**Hand-over after the customer visit: pouch packing line**

The customer packs filled pouches from a belt into cartons by hand and can't staff the shifts. They want a four-axis delta picker robot with a suction gripper, delivered hanging in its own floor-standing frame. We expect to sell 300 a year. This is a premium product: uptime counts for more than price.

**Work**
- Pouches from 200 × 120 to 300 × 200 mm, up to 4.5 kg, arrive at any angle and must all lie the same way in the carton.
- Payload at the tool flange is 6 kg, gripper included.
- The belt is 800 mm above the floor. Pick anywhere in a circle 1.2 m across and lift 150 mm clear of the belt. In the middle 0.9 m, reach 300 mm below belt level.
- Accelerate at 3 g with full payload, also at the edge of the field.
- Turn the heaviest pouch half round in 0.4 s. With light pouches the flange must turn at 4000°/s everywhere.
- Return to a taught point within 0.5 mm.
- An emergency stop puts 400 N on the cups, downward or sideways. Nothing may bend.

**Site**
- Floor space 2.0 × 1.8 m, ceiling 3.0 m, whole cell at most 550 kg.
- Hosed down every shift: IP67. 0 to 40 °C.
- Supply 400 V, 3.5 kW. The control cabinet stands apart and isn't ours.
- The plant's valves give 0.8 bar of vacuum and 3 bar of blow-off air, each on two 10 mm hoses.

**Interfaces**
- Tool flange to ISO 9409-1-31.5-4-M5, because they own other grippers.
- Suction cups with G1/8 threads, which they stock.

Their fitters want to change a motor without setting anything afterwards.

# The design

## What the field asks of the linkage

I lay the robot out for a field 1350 mm across and 525 mm high, narrowing to 1000 mm at the bottom, so that belt and cartons may shift a little. The shoulders sit 2025 mm above the floor, 200 mm from the centre. The ball lines on the platform are 82 mm from its centre.

At the brief's deepest edge point, the platform's balls are 1238 mm below the shoulders and 568 mm across from the far one: √(1238² + 568²) = 1362 mm. Arms of 400 and rods of 900 mm reach only 1300 mm fully stretched. I take 450 and 1000 mm. The shoulders then work from -40° (up) to 95° (down), and the rods swing sideways by asin(675/1000) = 42°.

## Turning the pouch without loading the platform

| Place of the fourth motor | Result |
|---|---|
| On the platform | Motor, reducer and housing weigh about 3 kg, half the payload, at the fastest point |
| In the base, with a telescopic shaft | The shaft must grow from 590 to 1220 mm; one slide can't double its length |
| Between the two rods of one leg | The shaft runs parallel to the rods, so its length stays constant: chosen |

The shaft ends in a universal joint on the line between the lower balls. An upright input there would bend by up to 73°. I lean the input 30° and turn the drive upright with a 2:1 bevel pair. The input then lines up with the rods within a few degrees in the middle of the field, and bends 48° at the rim. The joint is free to 50°.

The heaviest pouch has 4.5 × (0.3² + 0.2²)/12 = 0.049 kg·m². Half a turn in 0.4 s needs 79 rad/s², so about 4 N·m, or up to 5 with the gripper and the motor's rotor. Behind a 5:1 reducer, the motor would give 6 N·m. At full bend, 6 × 2 × cos 48° = 8 N·m, about 7 after losses.

Speed is the weak side. At 5:1, 4000°/s takes 6667 rpm of the motor's 7000. A bent universal joint runs unevenly, so a steady flange at the rim would need 6667/cos 48° = 9960 rpm. I therefore take a 3:1 reducer, which needs 9960 × 3/5 = 5980 rpm at the rim. That leaves 7 × 3/5 = 4.2 N·m at rated torque, so the heaviest pouch draws on the motor's peak, and its heating has to be worked out.

The controller must even out the joint's motion. The torque that this takes at 4000°/s has to be worked out too. Until it is known, the controller limits the flange to about 2800°/s at the rim.

## Shoulder torque and lost motion

Suppose one arm carries payload, platform and its share of rods and wrist drive, about 11 kg, at 3 g plus gravity: 11 × 39 × 0.45 = 190 N·m. Its own inertia, mostly the motor's rotor seen through the gears, adds about 85 N·m. A 1.4 kW servo (4.5 N·m rated, 13.5 peak) needs a ratio of at least 275/13.5 = 20. I go well above that, because slanted rods pull harder than this sum says.

A spur pair of 18 and 86 teeth and a 7:1 planetary reducer make 33.4:1. After losses, and with the motor's peak limited, that gives 135 N·m rated, 380 peak and 538°/s at 3000 rpm.

The order of the two stages matters. The spur pair has up to 0.12 mm of backlash. After the reducer, it would let the elbow move 0.12/53.75 × 450 = 1.0 mm. Before it, this falls to 0.14 mm. The reducer's 1 arcmin adds 0.13 mm.

Dowels and a bored motor pilot fix the gears' centre distance at 65 mm, so the gears need no setting after a motor change. A crossed-roller bearing carries the arm, and two seals lie outboard of it.

## Rods and joints that survive a stop

Open ball cups held by springs part when a stop pulls harder than the springs. I close each 25 mm ball in a two-part acetal liner behind a circlip. A threaded plug takes up play and wear. Bridge plates between the rods keep them from spinning, so a slotted rubber cover is enough. It lets water in, but IP67 applies to the housings, and delta robots that are hosed down commonly run with open ball joints. The circlip is of stainless spring steel, since the plain kind would rust; how the liners swell and wear in wash water has to be tested.

The rods are 18 × 12 mm carbon tube. Buckling load: π² × 160 000 × 4135/1000² = 6.5 kN. The worst rod load is an estimated 2.35 kN, still to be tested. The same tube in aluminium would buckle at 2.9 kN, which is too close.

## A frame that doesn't sway

Four posts of 125 × 4 mm square tube take 400 N at the top. With the feet acting as hinges they sway 400 × 2240³/(3 × 210 000 × 4.73·10⁶ × 4) = 0.38 mm, and a quarter of that if the anchors clamp them. An 80 × 4 mm tube would sway 1.5 mm. Knee braces and a top diagonal stiffen the corners.

## Pieces and processes at 300 a year

| Pieces | Material | Process | What it asks of the shape |
|---|---|---|---|
| Frame | Steel S235 | Sawn tube, cut plate, welded | Mostly square ends |
| Base, hanger, top and motor covers, arms | A356 | Sand casting, milled | Draft, core openings, stock on faces |
| Platform, rod ends, wrist housings | A356 | Investment casting | Thin walls, machined seats |
| Motor shafts, wheels, bevel pair | 16MnCr5 | Turned, toothed, case-hardened | Seats ground afterwards |
| Output hubs, ball studs, tool flange | Stainless 420 | Turned | Hubs and flange have hardened seal tracks |
| Gear plates, bearing housings | 6061-T6 | Milled, turned | Dowel holes within 0.03 mm |
| Bridges, gripper carrier | 6061-T6 | Laser-cut, drilled | Flat outlines |
| Frameless motors, reducers, brakes, encoders, bearings, carbon tube | | Bought | |

At 300 a year I avoid moulds for large plastic parts.

## Gripper, hoses and cables

Six cups in two rows cover 181 × 101 mm, inside the smallest pouch. Six lips of 31 mm bore at 0.08 MPa hold 360 N. The heaviest pouch lifted at 3 g pulls 4.5 × 39 = 176 N. Sideways at 3 g it pushes with 132 N, which needs a friction of 132/(360 − 44) = 0.42 at the lips. Handbooks give wet surfaces only about 0.2 to 0.3, so wet pouches would slide: the lips must grow, and then be tested on wet pouches. In an emergency stop a pouch may still slide off. The open frame must therefore get guards that stop a flying pouch, with an interlocked door. At most 20 kg is left for them, and panels of 3 mm polycarbonate round the floor plates, 1.2 m high, weigh 2 × (1.76 + 1.64) × 1.2 × 3.6 = 29 kg without door or fixings. They can't stand between the posts, whose outer faces are 760 mm from the centre at front and back: a pouch at the field's rim reaches 600 + 180 = 780 mm. So the frame must first lose weight, perhaps in its 71 kg of mounting plates. The openings for belt and cartons have to be worked out too, once their widths are known.

Four hoses run from a bracket on the top cover along arm 1 and one rod. They reach the gripper without a rotary union, so J4 is limited to 180° each way. That still covers every pouch angle.

Power and signal enter through two connectors on top. One hybrid cable leaves the belly for the wrist motor.

## Building and servicing it

The three drives go into the base on the floor, followed by arms, motors and covers. The hanger is then bolted on and the wiring closed. The robot is hoisted between its mounting plates, turned 40° onto them and bolted. Wrist gearbox, rods, wrist drive and gripper follow.

To change a shoulder motor, a fitter first props the arm, whose brake leaves with the motor, and drains the gear room, because the oil stands higher than the motor's opening. He then removes a cover with six screws, two plugs and four motor screws. The new motor brings a new encoder, which is zeroed with an 8 mm pin through the arm into the base. Each gear room has a level plug, a drain and a membrane breather, whose port also serves for filling.

## Check against the brief

| Target | Verdict |
|---|---|
| Field 1.2 m; 0.9 m at 300 mm below belt | Met: 1.35 m; 1.0 m at 300 mm below |
| 150 mm lift | Not shown: the cups rise 225 mm over the belt, so a pouch 75 mm thick (4.5 kg at 1 kg/l) clears it by 225 − 75 = 150 mm. Posts 60 mm shorter would leave it 90 mm. At the bottom, the field's 1.0 m edge takes √(1238² + 618²) = 1384 mm of the linkage's 1450 mm. A pouch that bulges clears the belt by less than 150 mm, so the thickest one must be measured, and the posts lengthened by what it has over 75 mm, before they are cut |
| Pouch sizes and angles | Met: cups span 181 × 101 mm; 360° in all |
| 6 kg at 3 g | Missed with wet pouches, which would slide until the lips grow. The drive is to be tested; estimate 3.5 g at the rim. The heaviest pouch leaves 6 − 4.5 = 1.5 kg for the gripper, which has to be weighed with its larger lips |
| Half turn in 0.4 s | Not shown, as it takes the motor's peak: up to 5 N·m needed; the 3:1 reducer leaves 4.2 at the rated 1.7 A and 4.2 × 2.9/1.7 = 7.2 at the peak of 2.9 A; heating to be worked out |
| 4000°/s everywhere | Missed outside the middle of the field: held to about 2800°/s at the rim. The motor is fast enough for 4000°/s there, but the torque that evens out the joint has to be worked out |
| Return within 0.5 mm | To be tested; 0.27 mm lost motion at one elbow |
| 400 N in a stop | To be tested; spindle bearings see 1.5 and 1.9 kN |
| Floor space, ceiling | Met: 1755 × 1635 mm; frame 2380 mm high, and the hose bow stays below 2.86 m |
| 550 kg | Missed with the guards: about 530 kg without them, and their panels alone add 29 kg. The frame has to be lightened, and the cell weighed with its guards |
| IP67 | To be tested for the housings; the ball joints' slotted covers let water in, so the liners are to be tested wet |
| 0 to 40 °C | To be tested; liners keep 0.03 mm of play at 45 °C |
| 3.5 kW | To be tested; nameplates add up to 4.6 kW, but not all at once. The draw over the hardest cycle has to be worked out first; if it passes 3.5 kW, the amplifiers must cap it |
| Flange and cup threads | Met: four M5 on a 31.5 mm circle round a 20 mm pilot; G1/8 in all six cup blocks |
| 400 V; air on four 10 mm hoses | Met: 400 V motors, four 10 mm unions |
| Motor change without setting | Missed in part: the gears need none, but the new encoder must be zeroed with a pin. A second encoder on each arm must keep the zero. With 6 mm between arm and base, and oil behind the seals, its place has still to be found, and the cabinet must be able to read three more |
| Uptime | Open: the life of liners, universal joint, seals, hoses and hybrid cable has to be worked out and proved by an endurance run |
| Price | Not costed |

Trade-offs, of which the first two stay open:
- The motor's peak could put 13.5 × 33.4 = 451 N·m on a reducer good for 400, so the amplifier must limit it. The supply is still listed with the full 10.5 A peak, and the cabinet isn't ours: the customer must be asked for a lower setting.
- The gear flanks are hobbed before hardening and not ground, so the backlash must absorb the distortion. The backlash can be as little as 0.04 mm, so hardened pairs must be measured before release, and the flanks ground if they bind.
- The wrist drive loads arm 2 more than the others.

The model that follows doesn't yet have the guards, the lighter frame that they call for, the second encoders or the larger lips. All four hold up its release.

design.py (build123d, millimetres) builds the pieces and their assembly, and ends with product, the parts list, where each made piece names the folder of its shop programs. Its other words: bodies: what moves as one, the first standing still; joins: how the copies of a body hold; joints: a tree, each at 0 in the pose drawn; loops: pins that close a linkage; couples: gears, screws, belts and cables; cables: drawn only; order: each copy with the way it comes from, and how far; show: about six seconds of the product at work; stands: false if it is held, hung or bolted down; mounted: what a wall, door or bench holds; yearly: how many are made in a year; spec: the ratings, loads, sizes and flows of such a product; drives: what moves each axis; tools: tool points with their payload; tolerances: datums, sizes and fits that matter, by piece. Part 1 of 5:

FILE: design.py
"""Four-axis ceiling delta picker with a six-cup suction gripper, in its cell frame."""

import math
from bisect import bisect
from functools import cache
from itertools import accumulate

from build123d import *


# Linkage. Each leg has its own frame: x out from the centre, y along the shoulder axis, z up from the shoulders.
LEGS = (-90, 30, 150)  # bearings of arms 1, 2 and 3
WRIST_LEG = 1  # the wrist drive rides on arm 2
SHOULDER_Z, SHOULDER_R = 2025, 200
ARM, ROD, PAIR, PLATFORM_R = 450, 1000, 170, 82
SWING = (-40, 95)  # shoulder angles, downward from level
SIDE_SWING, CROSS_BEND = 44, 50  # of the rods at the rim of the 1350 mm workspace, and as far as the universal joint is free to bend
PLATFORM_AT = Vector(-20, -25, SHOULDER_Z - 690)
FLANGE_TURN = 60  # J4 at rest: the cup rows lie along the belt
GRIPPER_TURN = 180  # the limit that the controller puts on J4, each way, while this gripper and its hoses are fitted

# Fits and shop allowances
CLOSE_SLIP, SLIP, LARGE_SLIP, PRESS, LEAD = 0.02, 0.04, 0.1, 0.09, 0.5
K5, SMALL_K5, BOND, STATOR_GAP = 0.01, 0.006, 0.02, 0.08  # bearing seats, and the gaps for retaining compound and for the stators' epoxy
DRAFT, STOCK = 1.5, 3
CASTING_ZONE, PLATE_ZONE = 0.06, 0.03  # position of the dowel holes in the two large castings, and in the pieces that they place
GASKET_T, SQUEEZED = 1.5, 0.8  # gaskets and O-rings are squeezed by a fifth
GASKET_GAP, PLUG_SEAL = GASKET_T * SQUEEZED, 1
PITCH = {3: 0.5, 4: 0.7, 5: 0.8, 6: 1, 8: 1.25, 10: 1.5, 12: 1.75, 16: 2}
TAP_DRILL = {3: 2.5, 4: 3.3, 5: 4.2, 6: 5, 8: 6.8, 10: 8.5, 12: 10.2, 16: 14}
CLEAR = {3: 3.4, 4: 4.5, 5: 5.5, 6: 6.6, 8: 9, 10: 11, 16: 17.5}
HEAD = {3: 5.5, 4: 7, 5: 8.5, 6: 10, 8: 13, 10: 16, 16: 24}
HEAD_BORE = {4: 8, 6: 11}
FINE = 1.5  # pitch of the fine threads
G18, G18_PITCH, G18_DRILL = 9.728, 0.907, 8.8  # ISO 228 G1/8
BEARINGS = {6205: (25, 52, 15), 6203: (17, 40, 12), 6005: (25, 47, 12), 6003: (17, 35, 10), 6001: (12, 28, 8), 6901: (12, 24, 6), 606: (6, 17, 6), 608: (8, 22, 7)}

# Frame
POST, TUBE_WALL, BRACE, BRACE_WALL = 125, 4, 60, 3
FRAME_X, FRAME_Y, BEAM_Z = 695, 635, 2255  # inner faces of the posts, underside of the beams
SOLE, SOLE_T, SOLE_HOLES = 240, 15, 190  # floor plates
KNEE, RAIL_Z = 300, 1880
DIAGONAL_X, DIAGONAL_TURN = -365, 30  # where the top diagonal leaves the front beam
MOUNT_T, MOUNT_EDGE, MOUNT_HALF, MOUNT_LAP = 25, 405, 120, 60
FOOT_TURN, FOOT_BOLTS = 40, [(445, -50), (445, 50)]
FOOT_DOWEL_R, DOWELLED_FEET, LIFTING_R = 445, (1, 2), 406  # an M12 eye bolt goes into each foot to hoist the robot

# Base
BOX_IN, BOX_OUT, BOX_FRONT, BOX_END = 36, 288, 40, 220
BOX_LOW, BOX_TOP, BOX_ROUND = -120, 165, 18
BASE_WALL, END_WALL, DRUM_R = 12, 20, 118
GEAR_ROOM_R, PINION_ROOM_R, GEAR_FLOOR, TUNNEL_D = 76, 36, 182, 128
SEAT_D, SEAT_LONG = 122, 22
BASE_BOSSES, BASE_BOSS_R, BASE_BOSS_H = [(264, 64), (250, 196), (62, 196)], 17, 42
BASE_DOWEL, OIL_WEB, DRAIN_WEB = (115, 210), 65, 30
BELLY_D, BELLY_HOLE, BELLY_Z, BELLY_T, BELLY_CIRCLE = 196, 140, -124, 6, 172
OIL_Y, OIL_LEVEL, OIL_VENT = 200, 20, 50  # each gear room is filled through its breather's port up to its level plug, and drains from its lowest point
LOW_BUFFER_Z, LOW_BUFFER, TOP_BUFFER = -95, (25, 25, 6), (40, 25, 8)  # diameter, height, stud: they catch an arm that sinks or is jogged a degree or two past its range
TOP_BUFFER_AT, TOP_BUFFER_LEAN = (229, 142.5), 38  # r and z of its foot
BUFFER_SCREWS, BUFFER_TAIL, BUFFER_THREAD = [(168, 0), (190, 0)], 10, 12
MASTER_R, MASTER_ANGLE, MASTER_D, MASTER_DEEP = 72, 45, 8, 8  # a pin through the arm into the base holds a shoulder at this angle while its encoder is zeroed
LABEL_PAD = (130, -58, 70, 34)  # raised pad on each gearbox: y, z, width, height

# Hanger and top cover
DECK_IN, DECK_CORNER, DECK_WALL, DECK_FLOOR = 280, 170, 8, 14
SKIRT_AT, SKIRT_ROUNDS, SPOKE = (284, 243), (70, 26), 1.5  # the underside lies flush with each gearbox and its plate; outlines have a point every SPOKE degrees
FOOT_Z, FOOT_TOP, DECK_TOP, FOOT_R, FOOT_W, SOLE_EDGE = 230, 260, 276, 480, 160, 393
STEP_R, STEP_W = 425, 130  # each foot steps up to the rim
DECK_HOLE, RIM_W = 200, 22
LID_ROOF, LID_FLANGE, LID_TOP, LID_WAIST, LID_LOBE = 12, 7, 322, 190, 360  # the top has a lobe toward each foot
LID_SCREWS = [(379, 0), (190, 200.5), (190, -200.5)]
CONNECTORS_AT, CONNECTOR_HOLES, CONNECTOR_CUT = [(243, 180), (186, 180)], (32, 103), (35, 82)  # Han 16B panel cut-out
BATTERY_AT, BATTERY_SIZE, BATTERY_HOLES = (30, 10), (70, 130, 75), (50, 146)
BATTERY_SEAL = (18, 3)  # O-ring round the lead: bore, cord
BRACKET_AT, BRACKET_W, BRACKET_H, BRACKET_RIM = (122, 17), 315, 180, 32  # the back of the black hose bracket, which faces arm 1
BRACKET_T, BRACKET_BEND, BRACKET_FOOT, BRACKET_HOLE, BRACKET_HOLES = 3, 4, 42, 5, [(x, -28) for x in (-135, -45, 45, 135)]
UNIONS, UNION_THREAD, UNION_HOLE = [(30 * k - 25, 75) for k in range(4)], 20, 21
BOARD_AT, BOARD_SIZE, BOARD_HOLES, BOARD_POST = (0, 165), (110, 60), (100, 50), 12
ENCODER_PLUGS, SIGNAL_PLUG, BATTERY_PLUG = [(24 * k - 36, -18) for k in range(4)], (-15, 17), (30, 17)
TERMINAL_AT, TERMINAL_HOLES, TERMINAL_PITCH, EARTH_AT = (-165, -20), 130, 5, (-115, -110)
SCREEN_AT, SCREEN_EYE, HYBRID_D, HYBRID_TAIL = (-90, 88), (0, -12, 7), 6.5, 22  # the clamp behind which the wrist's hybrid cable divides

# Shoulder drive: z runs along the shoulder axis from the arm's middle plane, y counts down
MODULE, PINION_TEETH, WHEEL_TEETH, BACKLASH, REDUCER_RATIO = 1.25, 18, 86, 0.04, 7  # each gear's teeth are thinned by BACKLASH
# Pilots and dowels fix the centre distance within 0.06, so the pair has 0.04 to 0.12 of backlash with nothing to set.
MOTOR_X = -MODULE * (PINION_TEETH + WHEEL_TEETH) / 2
NOSE_Z, HUB_Z, ROLLER_Z, CARRIER_Z = 42, 24, 75, 100
ROLLER, SHAFT_SEAL = (70, 100, 13), (80, 100, 10)
ROLLER_END = ROLLER_Z + ROLLER[2]
RING_THREAD, RING_Z, RING_END = 108, 92, 106
HUB_THREAD, HUB_NUT, HUB_NIP, HUB_RELIEF = 68, (80, 10), 0.5, 3  # the seat is HUB_NIP shorter than the inner ring, so the nut bears on the ring alone
REDUCER_D, REDUCER_FLANGE, REDUCER_CIRCLE, REDUCER_Z, REDUCER_BACK = 110, 145, 135, 188, 196
HUB_CIRCLE, HUB_DOWEL_R = 52, 29
WHEEL_Z, WHEEL_W, WHEEL_BORE, WHEEL_CIRCLE, WHEEL_SINK = 203, 16, 19, 34, 6.5
INPUT_FLANGE, INPUT_THREAD, OIL_WAYS = 46, 12, (100, 6)
PLATE_T, PLATE_EDGE, PLATE_TOP = 20, 6, 162
PLATE_SCREWS = [(-128, 0), (-75, 72), (45, 100), (70, 60), (70, -60), (62, -143), (-35, -143), (-135, -143), (-40, -82)]
PLATE_DOWELS = [(-132, 76), (2, -100)]
WINDOW_AT, WINDOW, POWER_LEAD_X, ENCODER_LEAD_X = (-100, -82), (54, 22), -12, 10
MOTOR_Z = BOX_END + PLATE_T

# Motor cover
COVER_LONG, COVER_WALL, COVER_ROUND, COVER_FLANGE = 272, 5, 15, 10
COVER_BODY, COVER_BAND, COVER_KEEL = (88, -108, 20, 1.9), (84, -30, 48, 1.5), (80, -20, 92, 1.2)  # half width, top, bottom, draft
COVER_RIM = (-130, 114)
COVER_SCREWS = [(x, y) for x in (-62, 0, 62) for y in (-119, 103)]

# Shoulder motor, 130 frame: z from the flange face backward
MOTOR_SQUARE, MOTOR_CORNER, MOTOR_CIRCLE, MOTOR_FLANGE = 130, 165, 145, 14
MOTOR_SPIGOT = 100
WEEP_D, WEEP_Z, WEEP_ROOM = 4, 7, 46
HOUSING_D, HOUSING_END, HOUSING_CIRCLE = 128, 146, 119
STATOR_D, STATOR_BORE, STACK_Z, STACK, WINDING = 106, 62, 44, 80, 15
STATOR_PIN, STATOR_PIN_Z = (4, 16), 85
ROTOR_BORE, SPIGOT_LONG, MOTOR_SPRING = 30, 4, 1.5
ENCODER_BORE, ENCODER_HUB, HUB_FLOOR = 10, 20, 1.5  # a blind hollow shaft, held by a central screw
FRONT_BEARING_Z, REAR_BEARING_Z, BRAKE_Z, ENCODER_Z = 10, 150, 166, 202
BRAKE_CIRCLE, ENCODER_CIRCLE, SOCKET_Z, BRAKE_KEY_Z = 76, 58, 131, 177
FINS, FIN_PITCH, FIN_Z = 6, 12, 40

# Upper arm: x along it, y down, z along the shoulder axis
ARM_ROWS = [(-72, -72, 72, -31, 31, 6), (10, -72, 72, -31, 31, 6), (70, -66, 60, -31, 31, 5), (160, -58, 38, -29, 29, 4),
            (270, -55, 16, -27, 27, 3.5), (370, -54, -4, -28, 28, 3.5), (420, -53, -8, -31, 31, 3.5), (468, -50, -6, -33, 33, 3.5)]
ARM_ENDS = dict(start=(72, "z"), end=(16, "flat"))
ARM_WALL, ARM_BOSS, ARM_FACE, ARM_SEAT_Z, ARM_RECESS = 5, 100, 34, 6, 70
ELBOW_D, CAP_CIRCLE, CORE_HOLE, CORE_HOLE_X = 32, 85, 22, 365
CLAMP_T, CAP_SPIGOT, CAP_GROOVE_Z = 3, 7, -3.4
TIP_RIB, TIP_RIB_HALF = (22, -44), 4  # how far it reaches out from and up from the elbow
CLIP_BOSS, CLIP_BOSS_D = (350, -27), 16  # for a hose clip

# Ball joints and rods
BALL_D, NECK_D, COLLAR_D, COLLAR_Z, STUD_Z, STUD_THREAD, STUD_LONG = 25, 10, 20, 27.5, 30, 12, 18
SHANK_D, SHANK_Z, CROWN_Z, STUD_KEY, KEY_DEEP = 14, 21, -11.3, 8, 6
SOCKET_D, LINER_D, LINER_DEEP, LINER_RING, SOCKET_FACE = 50, 34, 14, 3.8, 7
BALL_PLAY, TAKE_UP = 0.08, 0.5  # the liners slide in their seat; 0.03 of the play is left when they have swelled at 45 C
CROWN_D, CROWN_TOP, CROWN_STEP, RIDGE_W = 30, -20.5, -18, 6
RIDGE = [(12, -17.3), (22, -15.8), (36, -12), (52, -10), (72, -8.4)]  # x and z of its middle line
PLUG_THREAD, PLUG_LONG, PLUG_KEY, PLUG_KEY_DEEP = 20, 6, 6, 3.5
CLIP_GROOVE, CLIP_T = 35.7, 1.5  # DIN 472, 34 x 1.5
SKIRT_D, SKIRT_END, SKIRT_DOME = 51, 24, 28  # the dome lies about the ball, and passes under the stud's collar at every swing
SKIRT_WALL, SKIRT_SLOT, COVER_SEAT, BEAD_D, BEAD_Z = 1.5, 16, 45, 43.4, 3
DROP_TAPER, DROP_BLEND, DROP_NECK, DROP_END = 22, 80, 23, 26  # the head runs out as a teardrop: half angle, hollow radius, diameters of neck and end
RELIEF_R, RELIEF_RISE = 28.5, 35  # behind the cover the neck is dished, and passes the lug at full swing
END_LONG, PIVOT_S, PIVOT_HALF = 98, 55, 15
SLEEVE_THREAD, SLEEVE_Z, SLEEVE_LONG, SLEEVE_D, SLEEVE_FLATS, TUBE_Z = 16, 110, 58, 22, 19, 122
TUBE_D, TUBE_BORE = 18, 12  # a rod buckles at 6.5 kN; the worst pose and load put 2.35 kN on it
BRIDGE_W, BRIDGE_T, PIVOT_D, PIVOT_HEAD = 18, 5, 8, 14
BUSH_D, BUSH_LONG, BUSH_RIM, BUSH_FLANGE, PIVOT_PLAY = 10, 3, 15, 1, 0.2  # a flanged bush from each side of a plate
PIVOT_STACK = BRIDGE_T + 2 * BUSH_FLANGE
STEADY_S, STEADY_HALF, STEADY_W = 354, 21.5, 22

# Wrist actuator: z down the rods from the elbow line, x square to their plane
WRIST_ROWS = [(101, -39, 37, 34, 3), (110, -45, 39.5, 36.5, 3), (150, -59, 41.5, 38, 3), (215, -62, 42, 38.5, 3), (255, -60, 41.5, 38, 3), (280, -55, 40, 36.5, 2.9), (299, -47, 36, 31, 2.6),
              (314, -35, 29.5, 25, 2.2), (327, -23.6, 23.2, 22.8, 2), (340, -22.3, 22.3, 22.3, 2), (390, -21.4, 21.4, 21.4, 2)]  # z; inner and outer x, half width, and how square the section is
WAX_STOCK, WRIST_DRUM = 1, 120
CASE_BORE, CASE_CIRCLE, CAP_Z, CASE_Z, CASE_END, NOSE_END, NOSE_FLANGE = 60, 69, 102, 110, 280, 370, 8
SHIELD_Z, WRIST_STACK_Z, WRIST_STACK, PARTITION_Z, GEARHEAD_Z = 136, 164, 45, 220, 233
GEARHEAD_RATIO, GEARHEAD_CIRCLE, GEARHEAD_PILOT = 3, 52, 40
CLAMP_HUB, CLAMP_AT, CLAMP_PLUG = 27, (7.5, 3, 7), (10, 1, 8)  # the gearhead's clamping hub, the seat of its screw, and the plug over that: thread, pitch, length
CAP_PILOT, GEARHEAD_SHAFT = 63, 24
BOX_FLAT, BOX_Z, BOX_LONG, BOX_W, BOX_HIGH, BOX_WALL, BOX_ROOF, BOX_GAP = 37, 146, 120, 42, 25, 4, 11.5, 0.4
BOX_FLANGE, BOX_HOLES, BOX_GROOVE, BOX_SEAL, BOX_EARTH_X = 8, (84, 55), (-1, 3), (-0.25, 2.25), 40  # groove and gasket: from the outline of its wall inward
LEAD_HOLE_Z, WRIST_SOCKET_Z, WRIST_EARTH_Z, WRIST_SPRING, WRIST_ENCODER_HUB = 155, 222, 226, 1, 14
NOSE_SEAL, NOSE_SEAL_Z, NOSE_BORE = (17, 28, 7), 4.5, 24
NOSE_FLAT = 22  # the steady bridge swings over milled flats, which reach so far from its pivots
SHAFT_D, SHAFT_BORE, COUPLING_Z, COUPLING_END, COUPLING_D, SHAFT_Z = 12, 5, 296, 392, 20, 345
WRIST_KEY, WRIST_KEY_LONG, SLIDE_KEY_LONG, SHAFT_LEAD = 4, 20, 40, 0.3

# Universal joint: z from its centre along each shaft
EAR_IN, EAR_OUT, EAR_W, FORK_Z, YOKE_Z, YOKE_END, YOKE_HUB = 15, 22, 21, 25, 31, 47, 24
CROSS_ARM, CROSS_W, CROSS_PIN, PIN_PRESS, YOKE_SCREW_Z = 14, 10, (6, 16), 0.02, 38
PIN_DEEP = CROSS_PIN[1] - EAR_OUT + CROSS_ARM

# Platform: x toward the wrist pair, z up from the balls
LEAN = 30  # of the wrist input
RIM_R, BOWL_R, RIM_HALF, LUG_HALF, NOTCH_HALF, NOTCH_FLARE = 68, 61, 12, 13, 33, 4
BOWL_FLOOR, POT_Z, POT_R, POT_END, POT_BORE, POT_ROOF = -53, -64, 37, -93, 63, -58
BOWL_ROWS = [(-94, 37, 56, 36), (-82, 37.6, 62, 39), (-70, 39, 70, 43), (-60, 41.5, 81, 41), (-50, 46.5, 93, 38), (-40, 52, 103, 36), (-22, 62.5, 110.5, 38),
             (-12, 67, 111.5, 39), (0, RIM_R, 112, 39), (RIM_HALF, RIM_R - 0.8, 111, 39), (30, RIM_R - 3, 108, 39)]  # z, radius, and how far and over how many degrees the front swells out round the wrist input
BAND_TOP, BAND_LOW, BAND_T, WINDOW_HALF, WINDOW_ROUND = -22, -40, 5, 30.5, 10
BAND_DIP = (104, -21)  # x and z from which the band's top edge runs level, under the yoke at full swing
PLUG_Z, PLUG_Y, PLUG_X, PLUG_BAR, PLUG_BAR_ROUND, SLOPE_CORNER = -76, 22, 80, 12, 3.5, 12
DOME_D, DOME_TOP, DOME_ROOF, DOME_BORE = 44, -10, -14.5, 26
POT_LUGS, POT_CIRCLE, DRAINS, DRAIN_R, DRAIN_D, DRAIN_BROW = (65, 145, -145, -65), 75, (108, 180, -108), 47, 16, -29
BEVEL_MODULE, BEVEL_TEETH, BEVEL_FACE, BEVEL_SHIFT, BEVEL_PLAY, BEVEL_ROOT = 2, (14, 28), 6, 0.2, 0.08, 1.12
CARTRIDGE_T, CARTRIDGE_SEAT, CARTRIDGE_END, CARTRIDGE_D, CARTRIDGE_SCREW, PINION_ROOM = 50, 54, 82, 33, 23, 92.5
PINION_TIP = CARTRIDGE_D - 1  # the pinion runs in the cartridge's bore, so its teeth are topped at the heel
INPUT_BEARINGS, TOP_BEARING_Z, LOW_BEARING_Z, GEAR_BORE, GEAR_HUB = (57, 74), -35, -89, 20, 32
OUTPUT_KEY, OUTPUT_KEY_LONG, SHIM, FLANGE_SEAL, CARTRIDGE_GROOVE, COVER_GROOVE_Z = 6, 28, 0.5, (30, 40, 7), 57, -90.5
COVER_Z, FLANGE_Z, FLANGE_T = -100, -112, 11
MARK_W, MARK_DEEP, MARK_R, SPINDLE_GRIP, SPINDLE_THREAD = 1.5, 0.5, (23, 31), 4, 19
TOOL_CIRCLE, TOOL_PILOT, PILOT_DEEP, FLANGE_D = 31.5, 20, 6, 40  # ISO 9409-1-31.5-4-M5: pilot H7, rim h8

# Gripper: z up from the balls
STEM_D, STEM_FLANGE, STEM_ROUND = 18, 6, 2.5
STEM_THREAD, STEM_FLAT, STEM_END = 12, 5, -244
CARRIER_TOP, CARRIER_T, CARRIER_W = -218, 10, 44
CUP_ROW, CUP_PITCH, BLOCK, BLOCK_H, BLOCK_TAIL = 34, 74, 24, 27, 13
VALVE_Y, VALVE_HOLES, HOSE_D = 43, 34, 10
PORT_D, PORT_SEAL, TAIL_T, GALLERY_THREAD, TAIL_THREAD = 3.3, (4, 1.5), 7, 7, 5.5
CLIP_S, CLIP_EYE = 680, 24  # the hose clip on rod 1a
CLIP_BORE, CLIP_WALL = 24, 2.5  # each clip's eye squeezes the four hoses together


def sin(angle):
    return math.sin(math.radians(angle))


def cos(angle):
    return math.cos(math.radians(angle))


def tan(angle):
    return math.tan(math.radians(angle))


def polar(r, angle):
    return r * cos(angle), r * sin(angle)


def turned_by(point, angle):
    return point[0] * cos(angle) - point[1] * sin(angle), point[0] * sin(angle) + point[1] * cos(angle)


def circle_of(count, diameter, start=0):
    return [polar(diameter / 2, start + k * 360 / count) for k in range(count)]


def corners_of(size, at=(0, 0)):
    return [(at[0] + i * size[0] / 2, at[1] + j * size[1] / 2) for i in (-1, 1) for j in (-1, 1)]


def thrice(points, start=0):
    return [turned_by(p, start + 120 * k) for k in range(3) for p in points]


def facing(origin, normal, x_dir=None):
    return Plane(origin, x_dir=x_dir, z_dir=normal).location


UP, DOWN = (Align.CENTER, Align.CENTER, Align.MIN), (Align.CENTER, Align.CENTER, Align.MAX)
FLIP = Rot(180, 0, 0)
THIRDS = [Rot(0, 0, 120 * k) for k in range(3)]
ALONG_SHOULDER = Pos(SHOULDER_R, 0, 0) * Rot(-90, 0, 0)
LUG_Y = PAIR / 2 - STUD_Z
BEVEL_RATIO = BEVEL_TEETH[1] / BEVEL_TEETH[0]
APEX = PLATFORM_R / sin(LEAN)  # from the universal joint to where the bevel axes meet
INPUT_AXIS = facing((PLATFORM_R, 0, 0), (-sin(LEAN), 0, -cos(LEAN)), (cos(LEAN), 0, -sin(LEAN)))
PINION_CONE = math.degrees(math.atan2(sin(LEAN), BEVEL_RATIO + cos(LEAN)))
CONE_LONG = BEVEL_MODULE * BEVEL_TEETH[0] / 2 / sin(PINION_CONE)
GEAR_APEX_Z = -APEX * cos(LEAN)


def outline(corners, plane=Plane.XY):
    """A polygon on a plane. A third number on a corner is its chamfer, or its radius if negative."""
    points, rounds = [], []
    for before, (x, y, *edge), after in zip([corners[-1], *corners], corners, [*corners[1:], corners[0]]):
        here = Vector(x, y)
        if edge and edge[0] > 0:
            points += [here + (Vector(*other[:2]) - here).normalized() * edge[0] for other in (before, after)]
        else:
            points.append(here)
            rounds += [(here, -edge[0])] if edge else []
    face = Face(Wire.make_polygon(points))
    for here, radius in rounds:
        face = face.fillet_2d(radius, [face.vertices().sort_by_distance(here)[0]])
    return plane * (face if face.normal_at().Z > 0 else -face)


def half(*corners):
    """The half section of a round piece, from (diameter, z) corners."""
    return outline([(d / 2, *rest) for d, *rest in corners], Plane.XZ)


def ring_groove(d, bore, cord, z):
    """The corners of an O-ring's groove round z, in rising order, on a spigot of diameter d in that bore."""
    floor, side = bore - 2 * SQUEEZED * cord, round(0.68 * cord, 1)
    return (d, z - side), (floor, z - side), (floor, z + side), (d, z + side)


def inside_corners(part):
    """The edges along which two faces meet in a sharp hollow."""
    sides = {}
    for face in part.faces():
        for edge in face.edges():
            sides.setdefault(edge, []).append(face.normal_at(edge @ 0.5))
    return ShapeList(edge for edge, (a, *b) in sides.items() if b and a.dot(b[0]) < 0.97 and part.is_inside(edge @ 0.5 + (a - b[0]).normalized() * 0.2))


def drilled(d, depth):
    Cylinder(d / 2, depth, align=DOWN, mode=Mode.SUBTRACT)


def tapped(size, depth):
    """A blind tapped hole: the thread at its major diameter, and the drilled run-out under it."""
    drilled(size, depth)
    drilled(TAP_DRILL[size], depth + 2 * PITCH[size])


def seat(d, depth, lead=LEAD):
    """A bore with a lead-in chamfer."""
    drilled(d, depth)
    Cone(d / 2, d / 2 + lead, lead, align=DOWN, mode=Mode.SUBTRACT)


def counterbored(size, depth, through):
    drilled(HEAD_BORE[size], depth)
    drilled(CLEAR[size], through)


def key_seat(d, z, width, long):
    """A DIN 6885 seat in a shaft, on its +x side."""
    with BuildSketch(Plane.YZ.offset(d / 2 - key_depth(width))) as slot:
        with Locations((0, z)):
            SlotOverall(long, width, rotation=90)
    extrude(slot.sketch, width, mode=Mode.SUBTRACT)


def key_depth(width):
    return width / 2 + 0.5


def keyway_top(d, width):
    return d / 2 + width - key_depth(width) + 0.2


def keyway(d, width, z0, z1):
    """A DIN 6885 keyway in a hub, on its +x side."""
    with Locations((0, 0, z0)):
        Box(keyway_top(d, width), width, z1 - z0, align=(Align.MIN, Align.CENTER, Align.MIN), mode=Mode.SUBTRACT)


def tooth_gap(module, teeth, play, shift=0.0, deep=1.25):
    """One flank of a 20 degree involute gap, from root to past the tip: (radius, angle from the gap's middle in radians)."""
    pitch = module * teeth / 2
    base, root, tip = pitch * cos(20), pitch - (deep - shift) * module, pitch + (1.15 + shift) * module
    involute = lambda r: math.tan(a := math.acos(min(base / r, 1))) - a
    middle = (module * (math.pi / 2 - 2 * shift * tan(20)) + play) / 2 / pitch - involute(pitch)
    start = max(base, root)
    radii = [start + (tip - start) * (k / 6) ** 1.5 for k in range(7)]
    return [(r, middle + involute(r)) for r in ([root] if root < base else []) + radii]


def gap_face(flank, place):
    """The outline of a gap, with each flank point put where place(radius, angle) says."""
    sides = [[place(r, side * a) for r, a in flank] for side in (1, -1)]
    outside = place(1.05 * flank[-1][0], 0)
    edges = [Edge.make_line(sides[0][0], sides[1][0]), Edge.make_line(sides[0][-1], outside), Edge.make_line(outside, sides[1][-1])]
    for side in sides:
        edges += [Edge.make_spline(side[-7:])] + ([Edge.make_line(*side[:2])] if len(side) > 7 else [])
    return Wire(edges)


def spur_gap(teeth):
    """A tooth gap, half a pitch from +x: a hob leaves a tooth on +x."""
    return Face(gap_face(tooth_gap(MODULE, teeth, BACKLASH), lambda r, a: Vector(*polar(r, math.degrees(a) + 180 / teeth))))


def bevel(which):
    """Pinion (0) or gear (1) with its apex at z = 0 and its back toward +z: teeth, cone angle, profile shift."""
    return BEVEL_TEETH[which], (PINION_CONE, LEAN - PINION_CONE)[which], (BEVEL_SHIFT, -BEVEL_SHIFT)[which]


def on_cone(which, above, along=CONE_LONG):
    """(diameter, z) of a point so many modules above the pitch cone, on the back cone at that distance from the apex."""
    _, cone, shift = bevel(which)
    high = (above + shift) * BEVEL_MODULE * along / CONE_LONG
    return 2 * (along * sin(cone) + high * cos(cone)), along * cos(cone) - high * sin(cone)


def bevel_gap(which):
    """A straight bevel gap on +x, which runs toward the apex."""
    teeth, cone, shift = bevel(which)
    flank, back = tooth_gap(BEVEL_MODULE, teeth / cos(cone), BEVEL_PLAY, shift, BEVEL_ROOT), CONE_LONG / cos(cone)

    def place(r, a, z):
        height = back - r * sin(cone)
        return Vector(*polar(r * cos(cone) * z / height, math.degrees(a) / cos(cone)), z)

    return Solid.make_loft([gap_face(flank, lambda r, a: place(r, a, z)) for z in (CONE_LONG - 3 * BEVEL_FACE, CONE_LONG + 2)], ruled=True)


def drafted_block(x0, x1, y0, y1, z0, z1, corner, draft=DRAFT):
    """A round-cornered block that is widest at z = 0 and leans in above and below."""
    levels = [z for z in (z0, 0, z1) if z0 <= z <= z1]
    with BuildPart() as block:
        for z in sorted(set(levels)):
            with BuildSketch(Plane(((x0 + x1) / 2, (y0 + y1) / 2, z))):
                lean = 2 * abs(z) * tan(draft)
                RectangleRounded(x1 - x0 - lean, y1 - y0 - lean, corner)
        loft(ruled=True)
    return block.part


def closed_curve(points, z):
    """A smooth, level outline through the points."""
    return Wire([Edge.make_spline([Vector(x, y, z) for x, y in points], periodic=True, parameters=list(range(len(points) + 1)))])


def section(x, y0, y1, z0, z1, n, mid, slope):
    """The outline across X at x: y0 to y1 wide at height mid, z0 to z1 high; n is 2 for an ellipse, 6 for nearly square."""
    y, wide, edges = (y0 + y1) / 2, (y1 - y0) / 2, []
    for high in (z1 - mid, z0 - mid):
        lean = min(slope * abs(high), 0.6 * wide)
        turns = [k * math.pi / 400 for k in range(401)]
        rise = [abs(math.sin(t)) ** (2 / n) if 0 < k < 400 else 0 for k, t in enumerate(turns)]
        fine = [Vector(x, y + (wide - lean * r) * math.copysign(abs(math.cos(t)) ** (2 / n), math.cos(t)), mid + high * r) for t, r in zip(turns, rise)]
        run = [0, *accumulate((b - a).length for a, b in zip(fine, fine[1:]))]
        spots = [(bisect(run, s := run[-1] * k / 12) - 1, s) for k in range(1, 12)]
        points = [fine[0], *(fine[i] + (fine[i + 1] - fine[i]) * ((s - run[i]) / (run[i + 1] - run[i])) for i, s in spots), fine[-1]]
        ways = [Vector(0, -lean, way * high).normalized() * (run[-1] / 12) for way in (1, -1)]
        edges.append(Edge.make_spline(points, ways, parameters=list(range(13)), scale=False))
    return Wire(edges)


def rounded(row, depth, how):
    """Rows that close an end over depth: a barrel about "z", or "flat" with an edge of that radius."""
    x, y0, y1, z0, z1, n, mid = row
    y, out = (y0 + y1) / 2, []
    for f in (0.12, 0.2, 0.3, 0.4, 0.5, 0.6, 0.7, 0.8, 0.87, 0.93, 0.97, 0.99, 1):
        fy, fz = {"z": (f, 1 - (1 - f) ** 4 * 1.3), "flat": (1, 1)}[how]
        edge = abs(depth) * (1 - f) * (how == "flat")
        out.append((x + depth * (1 - math.sqrt(1 - f * f)), y + (y0 - y) * fy + edge, y + (y1 - y) * fy - edge, mid + (z0 - mid) * fz + edge, mid + (z1 - mid) * fz - edge, n, mid))
    return out


def even(rows, count):
    """Rows at even steps, on curves that pass through the given ones and never overshoot them."""
    steps = [math.hypot(b[0] - a[0], max(abs(v - u) for u, v in zip(a[1:5], b[1:5]))) for a, b in zip(rows, rows[1:])]
    rates = [[(v - u) / h for u, v in zip(a, b)] for a, b, h in zip(rows, rows[1:], steps)]
    slopes = [rates[0], *([2 * p * q / (p + q) if p * q > 0 else 0 for p, q in zip(a, b)] for a, b in zip(rates, rates[1:])), rates[-1]]
    out = []
    for i in range(count):
        s, k = i * sum(steps) / (count - 1), 0
        while k < len(steps) - 1 and s > steps[k]:
            s, k = s - steps[k], k + 1
        t, h = s / steps[k], steps[k]
        out.append([(1 + 2 * t) * (1 - t) ** 2 * a + t * (1 - t) ** 2 * h * p + t * t * (3 - 2 * t) * b + t * t * (t - 1) * h * q
                    for a, b, p, q in zip(rows[k], rows[k + 1], slopes[k], slopes[k + 1])])
    return out


def sculpted(rows, count, wall=0.0, start=None, end=None):
    """A smooth solid along X through rows (x, y0, y1, z0, z1, n), parted at z = 0; with a wall, the room inside it."""
    rows = [(r[0], r[1] + wall, r[2] - wall, r[3] + wall, r[4] - wall, r[5], 0) for r in rows]
    for way, how in ((1, start), (-1, end)):
        first, rest = (rows[0], rows[1:]) if way > 0 else (rows[-1], rows[-2::-1])
        if how:
            rows = (rounded((first[0] + way * wall, *first[1:]), way * (how[0] - wall), how[1]) + rest)[::way]
    rows = even(rows, count)
    near = [(rows[max(k - 1, 0)], rows[min(k + 1, count - 1)]) for k in range(count)]
    steep = [min(math.hypot(1, max(abs(b[1] - a[1]), abs(b[2] - a[2])) / (b[0] - a[0])), 4) for a, b in near]
    return Solid.make_loft([section(*r, tan(DRAFT) * s) for r, s in zip(rows, steep)])


# Frame

def square_tube(size, wall, start, end, mitres=(0, 0)):
    """Along z; a mitre moves an end by tan(mitre) x the x coordinate."""
    with BuildPart() as tube:
        with BuildSketch(Plane.XY.offset(start - size)):
            RectangleRounded(size, size, 2 * wall)
            RectangleRounded(size - 2 * wall, size - 2 * wall, wall, mode=Mode.SUBTRACT)
        extrude(amount=end - start + 2 * size)
        for z, mitre, keep in zip((start, end), mitres, (Keep.TOP, Keep.BOTTOM)):
            split(bisect_by=Plane((0, 0, z), z_dir=(-sin(mitre), 0, cos(mitre))), keep=keep)
    return tube.part


KNEE_LONG = KNEE / sin(45) - BRACE
DIAGONAL_LONG = (FRAME_X + DIAGONAL_X) / sin(DIAGONAL_TURN)
TUBES = {  # size, wall, from, to, mitres
    "post": (POST, TUBE_WALL, 0, BEAM_Z - SOLE_T, (0, 0)),
    "cross_beam": (POST, TUBE_WALL, -FRAME_X - POST + TUBE_WALL, FRAME_X + POST - TUBE_WALL, (0, 0)),
    "side_beam": (POST, TUBE_WALL, -FRAME_Y, FRAME_Y, (0, 0)),
    "side_rail": (BRACE, BRACE_WALL, -FRAME_Y, FRAME_Y, (0, 0)),
    "knee_brace": (BRACE, BRACE_WALL, -KNEE_LONG / 2, KNEE_LONG / 2, (45, -45)),
    "top_diagonal": (POST, TUBE_WALL, 0, DIAGONAL_LONG, (-DIAGONAL_TURN, 90 - DIAGONAL_TURN)),
}


def make_post():
    return square_tube(*TUBES["post"])


def make_cross_beam():
    return square_tube(*TUBES["cross_beam"])


def make_side_beam():
    return square_tube(*TUBES["side_beam"])


def make_side_rail():
    return square_tube(*TUBES["side_rail"])


def make_knee_brace():
    return square_tube(*TUBES["knee_brace"])


def make_top_diagonal():
    return square_tube(*TUBES["top_diagonal"])


def make_beam_cap():
    with BuildPart() as cap:
        with BuildSketch():
            RectangleRounded(POST, POST, 2 * TUBE_WALL)
        extrude(amount=TUBE_WALL)
    return cap.part


def make_floor_plate():
    with BuildPart() as plate:
        with BuildSketch():
            RectangleRounded(SOLE, SOLE, 15)
            with Locations((0, 0), *corners_of((SOLE_HOLES, SOLE_HOLES))):  # a vent, and four anchors
                Circle(CLEAR[16] / 2, mode=Mode.SUBTRACT)
        extrude(amount=SOLE_T)
    return plate.part


def mounting_plate(leg, back, half_width=MOUNT_HALF):
    """The plate under one foot, seen from above about the robot's centre; back: its corners under the beams."""
    turn = LEGS[leg] + FOOT_TURN
    edge = [(*turned_by((MOUNT_EDGE, y), turn), -10) for y in (half_width, -half_width)]
    with BuildPart() as plate:
        extrude(outline(edge + back), MOUNT_T)
        with Locations(Pos(0, 0, MOUNT_T) * Rot(0, 0, turn)):
            with Locations(*FOOT_BOLTS):
                drilled(CLEAR[16], MOUNT_T)
            if leg in DOWELLED_FEET:
                with Locations((FOOT_DOWEL_R, 0)):
                    drilled(10, MOUNT_T)
    return plate.part


def make_front_mount():
    x, y = FRAME_X + MOUNT_LAP, -FRAME_Y - 25
    return mounting_plate(0, [(520, y), (FRAME_X - 15, y), (FRAME_X - 15, -FRAME_Y + 15, -10), (x, -FRAME_Y + 15), (x, -280), (460, -280, -40)])


def make_rear_mount():
    return mounting_plate(1, [(340, FRAME_Y + MOUNT_LAP), (0, FRAME_Y + MOUNT_LAP)])


def make_left_mount():
    return mounting_plate(2, [(-FRAME_X - MOUNT_LAP, 60), (-FRAME_X - MOUNT_LAP, -310)], 100)


# Base

@cache
def base_outside():
    """The skin as cast, with stock on the top, the three end faces and the belly."""
    with BuildPart() as gearbox:
        add(drafted_block(BOX_IN, BOX_OUT, BOX_FRONT, BOX_END + 60, BOX_LOW, BOX_TOP + STOCK, BOX_ROUND + 2))
        fillet(gearbox.edges().group_by(Axis.Z)[0], BOX_ROUND)
        add(drafted_block(0, BOX_OUT + 40, 0, BOX_END + STOCK + 4, BOX_LOW - 10, BOX_TOP + 10, 5), mode=Mode.INTERSECT)
        y, z, wide, high = LABEL_PAD
        extrude(outline([(BOX_OUT - 10, z - high / 2 - 10), (BOX_OUT, z - high / 2 + 4), (BOX_OUT + 2, z + high / 2), (BOX_OUT + 3.5, 0), (BOX_OUT - 10, 14)], Plane.XZ.offset(-y)), wide / 2, both=True)
    lean = tan(DRAFT)
    with BuildPart() as skin:
        revolve(half((0, BELLY_Z - STOCK), (BELLY_D, BELLY_Z - STOCK), (BELLY_D + 2, BOX_LOW + 2), (2 * (DRUM_R + BOX_LOW * lean), BOX_LOW + 2, -10), (2 * DRUM_R, 0),
                     (2 * (DRUM_R - BOX_TOP * lean), BOX_TOP + STOCK), (0, BOX_TOP + STOCK)), Axis.Z)
        with Locations(*THIRDS):
            add(gearbox.part)
        fillet(inside_corners(skin.part).filter_by(lambda edge: math.hypot((edge @ 0.5).X, (edge @ 0.5).Y) < DRUM_R + 10), 6)
    return skin.part


def gear_room_sketch(wall=0):
    with BuildSketch() as room:
        Circle(GEAR_ROOM_R + wall)
        with Locations((MOTOR_X / 2, 0)):
            SlotCenterToCenter(-MOTOR_X, 2 * (PINION_ROOM_R + wall))
        fillet(room.vertices().filter_by(lambda v: abs(abs(v.Y) - PINION_ROOM_R - wall) < 0.01 and v.X < MOTOR_X - 0.1 or abs(math.hypot(v.X, v.Y) - GEAR_ROOM_R - wall) < 0.01 and v.X < 0), 12)
    return room.sketch


@cache
def base_room():
    """The dry room for the cables: the main core, with its prints above and below."""
    inset, top = BASE_WALL + 2, BOX_TOP + 40
    with BuildPart() as shell:  # the metal round one drive
        with Locations((0, 0, BOX_FRONT)):
            Cylinder(TUNNEL_D / 2 + BASE_WALL, BOX_END - BOX_FRONT, align=UP)
        extrude(Pos(0, 0, GEAR_FLOOR - SEAT_LONG) * gear_room_sketch(10), BOX_END - GEAR_FLOOR + SEAT_LONG)
        with Locations((0, 0, GEAR_FLOOR - SEAT_LONG)):  # a solid web round both oil ports
            Box(BOX_OUT - SHOULDER_R, 2 * OIL_WEB, BOX_END - GEAR_FLOOR + SEAT_LONG, align=(Align.MIN, Align.CENTER, Align.MIN))
        with Locations((0, 0, GEAR_FLOOR)):  # and one round the drain
            Box(DRAIN_WEB, -BOX_LOW, BOX_END - GEAR_FLOOR, align=(Align.CENTER, Align.MIN, Align.MIN))
    with BuildPart() as room:
        with BuildSketch(Plane.XY.offset(BOX_LOW + BASE_WALL)) as plan:
            Circle(DRUM_R - inset)
            with Locations(*THIRDS), Locations(((BOX_IN + BOX_OUT) / 2, (BOX_FRONT + inset + BOX_END - END_WALL) / 2)):
                RectangleRounded(BOX_OUT - BOX_IN - 2 * inset, BOX_END - END_WALL - BOX_FRONT - inset, 10)
            fillet(plan.vertices().filter_by(lambda v: abs(math.hypot(v.X, v.Y) - DRUM_R + inset) < 0.01 and any(
                abs(turned_by((v.X, v.Y), -a)[0] - BOX_IN - inset) < 0.01 or abs(turned_by((v.X, v.Y), -a)[1] - BOX_FRONT - inset) < 0.01 for a in (0, 120, 240))), 6)
        extrude(amount=top - BOX_LOW - BASE_WALL)
        fillet(room.edges().group_by(Axis.Z)[0], 5)
        with Locations(*[third * ALONG_SHOULDER for third in THIRDS]):
            add(shell.part, mode=Mode.SUBTRACT)
        with Locations(*[(x, y, BOX_TOP - BASE_BOSS_H) for x, y in thrice(BASE_BOSSES)]):
            Cylinder(BASE_BOSS_R, top - BOX_TOP + BASE_BOSS_H, align=UP, mode=Mode.SUBTRACT)
        with Locations(*THIRDS), Locations((BUFFER_FACE - 18, 0, LOW_BUFFER_Z + 18)):  # bosses that keep the buffers' holes blind
            Box(18, 36, 36, align=(Align.MIN, Align.CENTER, Align.MAX), mode=Mode.SUBTRACT)
        with Locations((0, 0, BELLY_Z - 40)):
            Cylinder(BELLY_HOLE / 2, 80, align=UP)
    return room.part


@cache
def drive_core():
    """Tunnel and gear room of one shoulder as cast, with a print at each end; z along the shoulder axis."""
    with BuildPart() as core:
        revolve(Rot(0, 0, 90) * half((0, BOX_FRONT - 30), (TUNNEL_D, BOX_FRONT - 30), (TUNNEL_D, GEAR_FLOOR - SEAT_LONG - 6), (SEAT_D - 2 * STOCK, GEAR_FLOOR - SEAT_LONG),
                                     (SEAT_D - 2 * STOCK, BOX_END), (0, BOX_END)), Axis.Z)
        extrude(Pos(0, 0, GEAR_FLOOR + STOCK) * gear_room_sketch(-STOCK), BOX_END - GEAR_FLOOR + 35)
    return core.part


REDUCER_SCREWS = circle_of(8, REDUCER_CIRCLE, 22.5)
HOUSING_DOWELS = circle_of(2, REDUCER_CIRCLE, 90)  # they place the wheel's axis; the seat only guides and seals
BELLY_SCREWS = circle_of(6, BELLY_CIRCLE, 30)
OIL_FACE, DRAIN_FACE = BOX_OUT - 3, BOX_LOW + 2
LEVEL_PORT, VENT_PORT = (facing((OIL_FACE, OIL_Y, z), (1, 0, 0)) for z in (OIL_LEVEL, OIL_VENT))
DRAIN_PORT = Pos(SHOULDER_R, OIL_Y, DRAIN_FACE) * FLIP
BUFFER_FACE = DRUM_R - 9
BASE_DOWELS = thrice([BASE_DOWEL])[:2]
MASTER_HOLE = Pos(*polar(MASTER_R, MASTER_ANGLE), BOX_FRONT) * FLIP


def make_base():
    drives = [third * ALONG_SHOULDER for third in THIRDS]
    with BuildPart() as base:
        add(base_outside())
        add(base_room(), mode=Mode.SUBTRACT)
        with Locations(*drives):
            add(drive_core(), mode=Mode.SUBTRACT)
        split(bisect_by=Plane.XY.offset(BOX_TOP), keep=Keep.BOTTOM)
        split(bisect_by=Plane.XY.offset(BELLY_Z), keep=Keep.TOP)
        with Locations(*drives):
            with Locations(((BOX_IN + BOX_OUT) / 2 - SHOULDER_R, 0, BOX_END)):
                Box(BOX_OUT - BOX_IN + 10, 400, 20, align=UP, mode=Mode.SUBTRACT)
            with Locations((0, 0, GEAR_FLOOR)):
                seat(SEAT_D, SEAT_LONG + 6, 1)
                with Locations(*REDUCER_SCREWS):
                    tapped(5, 13)
                with Locations(*HOUSING_DOWELS):
                    drilled(4, 7)
            with Locations((0, 0, BOX_END)):
                with Locations(*PLATE_SCREWS):
                    tapped(6, 14)
                with Locations(*PLATE_DOWELS):
                    drilled(6, 12)
            with Locations(MASTER_HOLE):
                drilled(MASTER_D, MASTER_DEEP)
        for drive in drives:
            extrude(drive * Pos(0, 0, GEAR_FLOOR) * gear_room_sketch(), BOX_END - GEAR_FLOOR, mode=Mode.SUBTRACT)
            with BuildSketch(Plane(drive * Pos(*WINDOW_AT, BOX_END))):
                SlotOverall(*WINDOW)
            extrude(amount=-END_WALL - 1, mode=Mode.SUBTRACT)
        with Locations((0, 0, BOX_TOP)):
            with Locations(*thrice(BASE_BOSSES)):
                tapped(10, 26)
            with Locations(*BASE_DOWELS):
                drilled(8, 11)
        with Locations(Pos(0, 0, BELLY_Z) * FLIP), Locations(*BELLY_SCREWS):
            tapped(5, 10)
        with Locations(*[third * port for third in THIRDS for port in (LEVEL_PORT, VENT_PORT, DRAIN_PORT)]):
            Cylinder(9, 10, align=UP, mode=Mode.SUBTRACT)
            drilled(10, 14)
            drilled(TAP_DRILL[10], -DRAIN_FACE - GEAR_ROOM_R + 1)
        with Locations(*[third * facing((BUFFER_FACE, 0, LOW_BUFFER_Z), (1, 0, 0)) for third in THIRDS]):
            Cylinder(13, 10, align=UP, mode=Mode.SUBTRACT)
            tapped(LOW_BUFFER[2], BUFFER_THREAD)
    return base.part


def make_belly_cover():
    with BuildPart() as cover:
        with BuildSketch():
            Circle(BELLY_D / 2)
            Circle(16 / 2, mode=Mode.SUBTRACT)  # M16 x 1.5 for the gland
            with Locations(*BELLY_SCREWS):
                Circle(CLEAR[5] / 2, mode=Mode.SUBTRACT)
        extrude(amount=BELLY_T)
    return cover.part


def make_belly_gasket():
    with BuildPart() as gasket:
        with BuildSketch():
            Circle(BELLY_D / 2)
            Circle(BELLY_HOLE / 2 + 3, mode=Mode.SUBTRACT)
            with Locations(*BELLY_SCREWS):
                Circle(CLEAR[5] / 2, mode=Mode.SUBTRACT)
        extrude(amount=GASKET_T)
    return gasket.part


def deck(inset, z=0):
    """The three-cornered outline of hanger and top cover; the corners point at the feet."""
    return outline([(*polar(2 * (DECK_IN - inset), FOOT_TURN + 120 * k), inset - DECK_CORNER) for k in range(3)], Plane.XY.offset(z))


def skirt(inset):
    """The hanger's outline where it meets the gearboxes."""
    x, y = SKIRT_AT[0] - inset, SKIRT_AT[1] - inset
    corners = thrice([(x, (x * cos(30) - y) / sin(30)), (x, y)])
    return outline([(*corner, inset - radius) for corner, radius in zip(corners, SKIRT_ROUNDS * 3)])


SPOKE_TURNS = [SPOKE * k for k in range(round(120 / SPOKE))]


def spokes(face):
    """How far a three-fold outline lies from the centre, through one third of a turn."""
    return [Edge.make_line((0, 0), polar(2 * DECK_IN, a)).intersect(face).edges()[0].length for a in SPOKE_TURNS]


def lobes(inset):
    """The spokes of the top cover's flat top."""
    return [LID_WAIST - inset + (LID_LOBE - LID_WAIST) * abs(cos(1.5 * (a - FOOT_TURN))) ** 2.6 for a in SPOKE_TURNS]


def flowing(low, high, z0, z1, ease, count=9):
    """A solid that passes from the spokes low to the spokes high: straight with an ease of 0, and in an S with 1."""
    sections = []
    for t in (k / (count - 1) for k in range(count)):
        share = t + ease * (t * t * (3 - 2 * t) - t)
        sections.append(closed_curve(thrice([polar(a + (b - a) * share, turn) for a, b, turn in zip(low, high, SPOKE_TURNS)]), z0 + (z1 - z0) * t))
    return Solid.make_loft(sections)


LID_POINTS = thrice(LID_SCREWS, FOOT_TURN)
BOARD_POINTS = corners_of(BOARD_HOLES, BOARD_AT)
TERMINAL_POINTS = [(TERMINAL_AT[0], TERMINAL_AT[1] + side * TERMINAL_HOLES / 2) for side in (-1, 1)]
FLOOR_Z = BOX_TOP + DECK_FLOOR
FOOT_DOWELS = [polar(FOOT_DOWEL_R, FOOT_TURN + 120 * k) for k in DOWELLED_FEET]
BUFFER_FOOT = facing((TOP_BUFFER_AT[0], 0, TOP_BUFFER_AT[1]), (sin(TOP_BUFFER_LEAN), 0, -cos(TOP_BUFFER_LEAN)), (cos(TOP_BUFFER_LEAN), 0, sin(TOP_BUFFER_LEAN)))

@cache
def hanger_room():
    """The tub's inside, with the opening in its floor."""
    rim, floor = spokes(deck(RIM_W)), FLOOR_Z + STOCK
    with BuildPart() as room:
        add(flowing(spokes(skirt(DECK_WALL + 5)), spokes(skirt(DECK_WALL - 1)), floor, floor + 4, 0, 2))
        add(flowing(spokes(skirt(DECK_WALL - 1)), rim, floor + 4, FOOT_Z + 4, 0.7))
        add(flowing(rim, spokes(deck(RIM_W - 1.5)), FOOT_Z + 4, DECK_TOP + STOCK, 0, 2))
        with Locations((0, 0, BOX_TOP - STOCK)):
            Cone(DECK_HOLE / 2, DECK_HOLE / 2 + 1, DECK_FLOOR + 2 * STOCK, align=UP)
    return room.part


@cache
def hanger_outside():
    """The skin as cast, with stock on the underside, the rim and the soles: a cove rises from the gearboxes to the rim and its three stepped feet."""
    top, parting, rim = DECK_TOP + STOCK, FOOT_Z - STOCK, spokes(deck(0))
    with BuildPart() as foot:
        add(drafted_block(250, FOOT_R, -FOOT_W / 2, FOOT_W / 2, 0, FOOT_TOP - parting, 30))
        fillet(foot.edges().group_by(Axis.Z)[-1], 8)
        add(drafted_block(260, STEP_R + 2, -STEP_W / 2, STEP_W / 2, 0, top - parting, 35, 3))
        fillet(inside_corners(foot.part), 4)
    with BuildPart() as skin:
        add(flowing(spokes(skirt(0)), rim, BOX_TOP - STOCK, parting, 0.85))
        add(flowing(rim, spokes(deck(1.3)), parting, top, 0, 2))
        with Locations(*[Rot(0, 0, FOOT_TURN) * third * Pos(0, 0, parting) for third in THIRDS]):
            add(foot.part)
    return skin.part


def make_hanger():
    with BuildPart() as hanger:
        add(hanger_outside())
        add(hanger_room(), mode=Mode.SUBTRACT)
        split(bisect_by=Plane.XY.offset(DECK_TOP), keep=Keep.BOTTOM)
        split(bisect_by=Plane.XY.offset(BOX_TOP), keep=Keep.TOP)
        with Locations(*[Rot(0, 0, FOOT_TURN) * third for third in THIRDS]):
            with Locations((SOLE_EDGE, 0, FOOT_Z)):  # the three soles, in one plane
                Box(FOOT_R, FOOT_W + 10, 10, align=(Align.MIN, Align.CENTER, Align.MAX), mode=Mode.SUBTRACT)
            with Locations((0, 0, FOOT_TOP)), Locations(*FOOT_BOLTS):
                drilled(16, FOOT_TOP - FOOT_Z)
        with Locations((0, 0, FLOOR_Z + STOCK)):
            with Locations(*thrice(BASE_BOSSES)):
                with Locations((0, 0, -STOCK)):  # spot faces
                    Cylinder(9, 4 * STOCK, align=UP, mode=Mode.SUBTRACT)
                drilled(CLEAR[10], DECK_FLOOR + STOCK)
            with Locations(*BOARD_POINTS):
                tapped(3, 8)
            with Locations(*TERMINAL_POINTS, EARTH_AT, SCREEN_AT):
                tapped(4, 10)
        with Locations((0, 0, DECK_TOP)):
            with Locations(*LID_POINTS):
                tapped(6, 16)
            with Locations(*thrice([(LIFTING_R, 0)], FOOT_TURN)):
                tapped(12, 22)
        with Locations((0, 0, FOOT_TOP)), Locations(*FOOT_DOWELS):
            drilled(10, FOOT_TOP - FOOT_Z)
        with Locations(*[Pos(x, y, BOX_TOP) * FLIP for x, y in thrice(BUFFER_SCREWS)]):
            tapped(6, 11.5)
        with Locations(*[Pos(x, y, BOX_TOP) * FLIP for x, y in BASE_DOWELS]):
            drilled(8, 10)
    return hanger.part


def buffer_seat_corners():
    """A wedge with a flat tail, as (r, z) corners."""
    (r, z), half_face, tail = TOP_BUFFER_AT, TOP_BUFFER[0] / 2 + 1, BUFFER_SCREWS[0][0] - 10
    toe = (r - half_face * cos(TOP_BUFFER_LEAN), z - half_face * sin(TOP_BUFFER_LEAN))
    nose = (r + (BOX_TOP - z) / tan(TOP_BUFFER_LEAN), BOX_TOP)
    return [(tail, BOX_TOP), (tail, BOX_TOP - BUFFER_TAIL), (toe[0] - 4, BOX_TOP - BUFFER_TAIL, -8.5), (toe[0] - 4, toe[1]), toe, nose]


def make_buffer_seat():
    """Holds the upper buffer square to the back of the arm."""
    with BuildPart() as wedge:
        extrude(outline(buffer_seat_corners(), Plane.XZ), TOP_BUFFER[0] / 2 + 1, both=True)
        with Locations(BUFFER_FOOT):
            tapped(TOP_BUFFER[2], BUFFER_THREAD)
        with Locations((0, 0, BOX_TOP)), Locations(*BUFFER_SCREWS):
            drilled(CLEAR[6], BUFFER_TAIL)
    return wedge.part


CONNECTOR_POINTS = [p for at in CONNECTORS_AT for p in corners_of(CONNECTOR_HOLES, at)]
BATTERY_POINTS = corners_of(BATTERY_HOLES, BATTERY_AT)
BRACKET_POINTS = [(BRACKET_AT[0] + z, BRACKET_AT[1] + x) for x, z in BRACKET_HOLES]
LID_Z = DECK_TOP + GASKET_GAP


@cache
def top_cover_room():
    rim, knee = spokes(deck(RIM_W + 1.5)), LID_Z + LID_FLANGE - 3
    with BuildPart() as room:
        add(flowing(spokes(deck(RIM_W + 1)), rim, LID_Z - STOCK, knee, 0, 2))
        add(flowing(rim, lobes(3), knee, LID_TOP - LID_ROOF, 0.3))
    return room.part


@cache
def top_cover_outside():
    """The skin as cast, with stock on the rim and the top."""
    with BuildPart() as lid:
        loft([deck(1, LID_Z - STOCK), deck(1.5, LID_Z + LID_FLANGE)], ruled=True)
        add(flowing(spokes(deck(RIM_W - 5)), lobes(0), LID_Z + LID_FLANGE, LID_TOP + STOCK, 0.3))
    return lid.part


def make_top_cover():
    with BuildPart() as lid:
        add(top_cover_outside())
        add(top_cover_room(), mode=Mode.SUBTRACT)
        split(bisect_by=Plane.XY.offset(LID_TOP), keep=Keep.BOTTOM)
        split(bisect_by=Plane.XY.offset(LID_Z), keep=Keep.TOP)
        with Locations((0, 0, LID_Z + LID_FLANGE - 1)), Locations(*LID_POINTS):  # spot faces
            Cylinder(HEAD_BORE[6] / 2, 10, align=UP, mode=Mode.SUBTRACT)
            drilled(CLEAR[6], LID_FLANGE)
        with BuildSketch(Plane.XY.offset(LID_TOP)):
            with Locations(*CONNECTORS_AT):
                RectangleRounded(*CONNECTOR_CUT, 6)
        extrude(amount=-LID_ROOF, mode=Mode.SUBTRACT)
        with Locations((0, 0, LID_TOP)):
            with Locations(*CONNECTOR_POINTS, *BATTERY_POINTS, *BRACKET_POINTS):
                tapped(4, 7.5)
            with Locations(BATTERY_AT):
                drilled(10, LID_ROOF)
                drilled(BATTERY_SEAL[0] + 2 * BATTERY_SEAL[1], BATTERY_SEAL[1] * SQUEEZED)
    return lid.part


BRACKET_EDGE, BRACKET_GAP = BRACKET_BEND + BRACKET_T, 3
BRACKET_FLANGES = [  # on the web: the middle of the edge and the way that it faces; the flange's length, and how far it reaches forward, or backward if negative
    ((0, BRACKET_H - BRACKET_EDGE), 90, BRACKET_W - 2 * (BRACKET_EDGE + BRACKET_GAP), BRACKET_RIM),
    *[((side * (BRACKET_W / 2 - BRACKET_EDGE), (BRACKET_H - BRACKET_EDGE - BRACKET_GAP + 30) / 2), 90 - 90 * side, BRACKET_H - BRACKET_EDGE - BRACKET_GAP - 30, BRACKET_RIM) for side in (-1, 1)],
    ((0, BRACKET_EDGE), -90, BRACKET_W - 2 * BRACKET_EDGE, -BRACKET_FOOT)]


def bent_flange(long, reach):
    """A flange that bends up from an edge along y, with its far corners rounded; z = 0 is the middle of the sheet."""
    t, edge = BRACKET_T, BRACKET_EDGE
    with BuildPart() as flange:
        extrude(outline([(-1, -t / 2), (edge, -t / 2, -edge), (edge, reach - t / 2), (edge - t, reach - t / 2), (edge - t, t / 2, t - edge), (-1, t / 2)], Plane.XZ), long / 2, both=True)
        fillet(flange.edges().filter_by(Axis.X).group_by(Axis.Z)[-1], 2 * BRACKET_BEND)
    return flange.part


def make_hose_bracket():
    """A shallow tray on edge, screwed down by its foot: x runs along it, y up, z toward arm 1."""
    with BuildPart() as bracket:
        with BuildSketch():
            with Locations((0, BRACKET_H / 2)):
                Rectangle(BRACKET_W - 2 * BRACKET_EDGE, BRACKET_H - 2 * BRACKET_EDGE)
            with Locations(*UNIONS):
                Circle(UNION_HOLE / 2, mode=Mode.SUBTRACT)
        extrude(amount=BRACKET_T)
        for middle, way, long, reach in BRACKET_FLANGES:
            with Locations(Pos(*middle, BRACKET_T / 2) * Rot(0, 0, way) * (FLIP if reach < 0 else Location())):
                add(bent_flange(long, abs(reach)))
        with Locations(*[facing((x, BRACKET_T, z), (0, 1, 0)) for x, z in BRACKET_HOLES]):
            drilled(BRACKET_HOLE, BRACKET_T)
    return bracket.part


def make_top_gasket():
    with BuildPart() as gasket:
        extrude(deck(1), GASKET_T)
        extrude(deck(RIM_W - 2), GASKET_T, mode=Mode.SUBTRACT)
        with Locations((0, 0, GASKET_T)), Locations(*LID_POINTS):
            drilled(CLEAR[6], GASKET_T)
    return gasket.part


def make_encoder_board():
    with BuildPart() as board:
        with BuildSketch():
            RectangleRounded(*BOARD_SIZE, 3)
            with Locations(*corners_of(BOARD_HOLES)):
                Circle(3.2 / 2, mode=Mode.SUBTRACT)
        extrude(amount=1.6)
    return board.part


# Shoulder drive

MOTOR_SCREWS = circle_of(4, MOTOR_CIRCLE, 45)
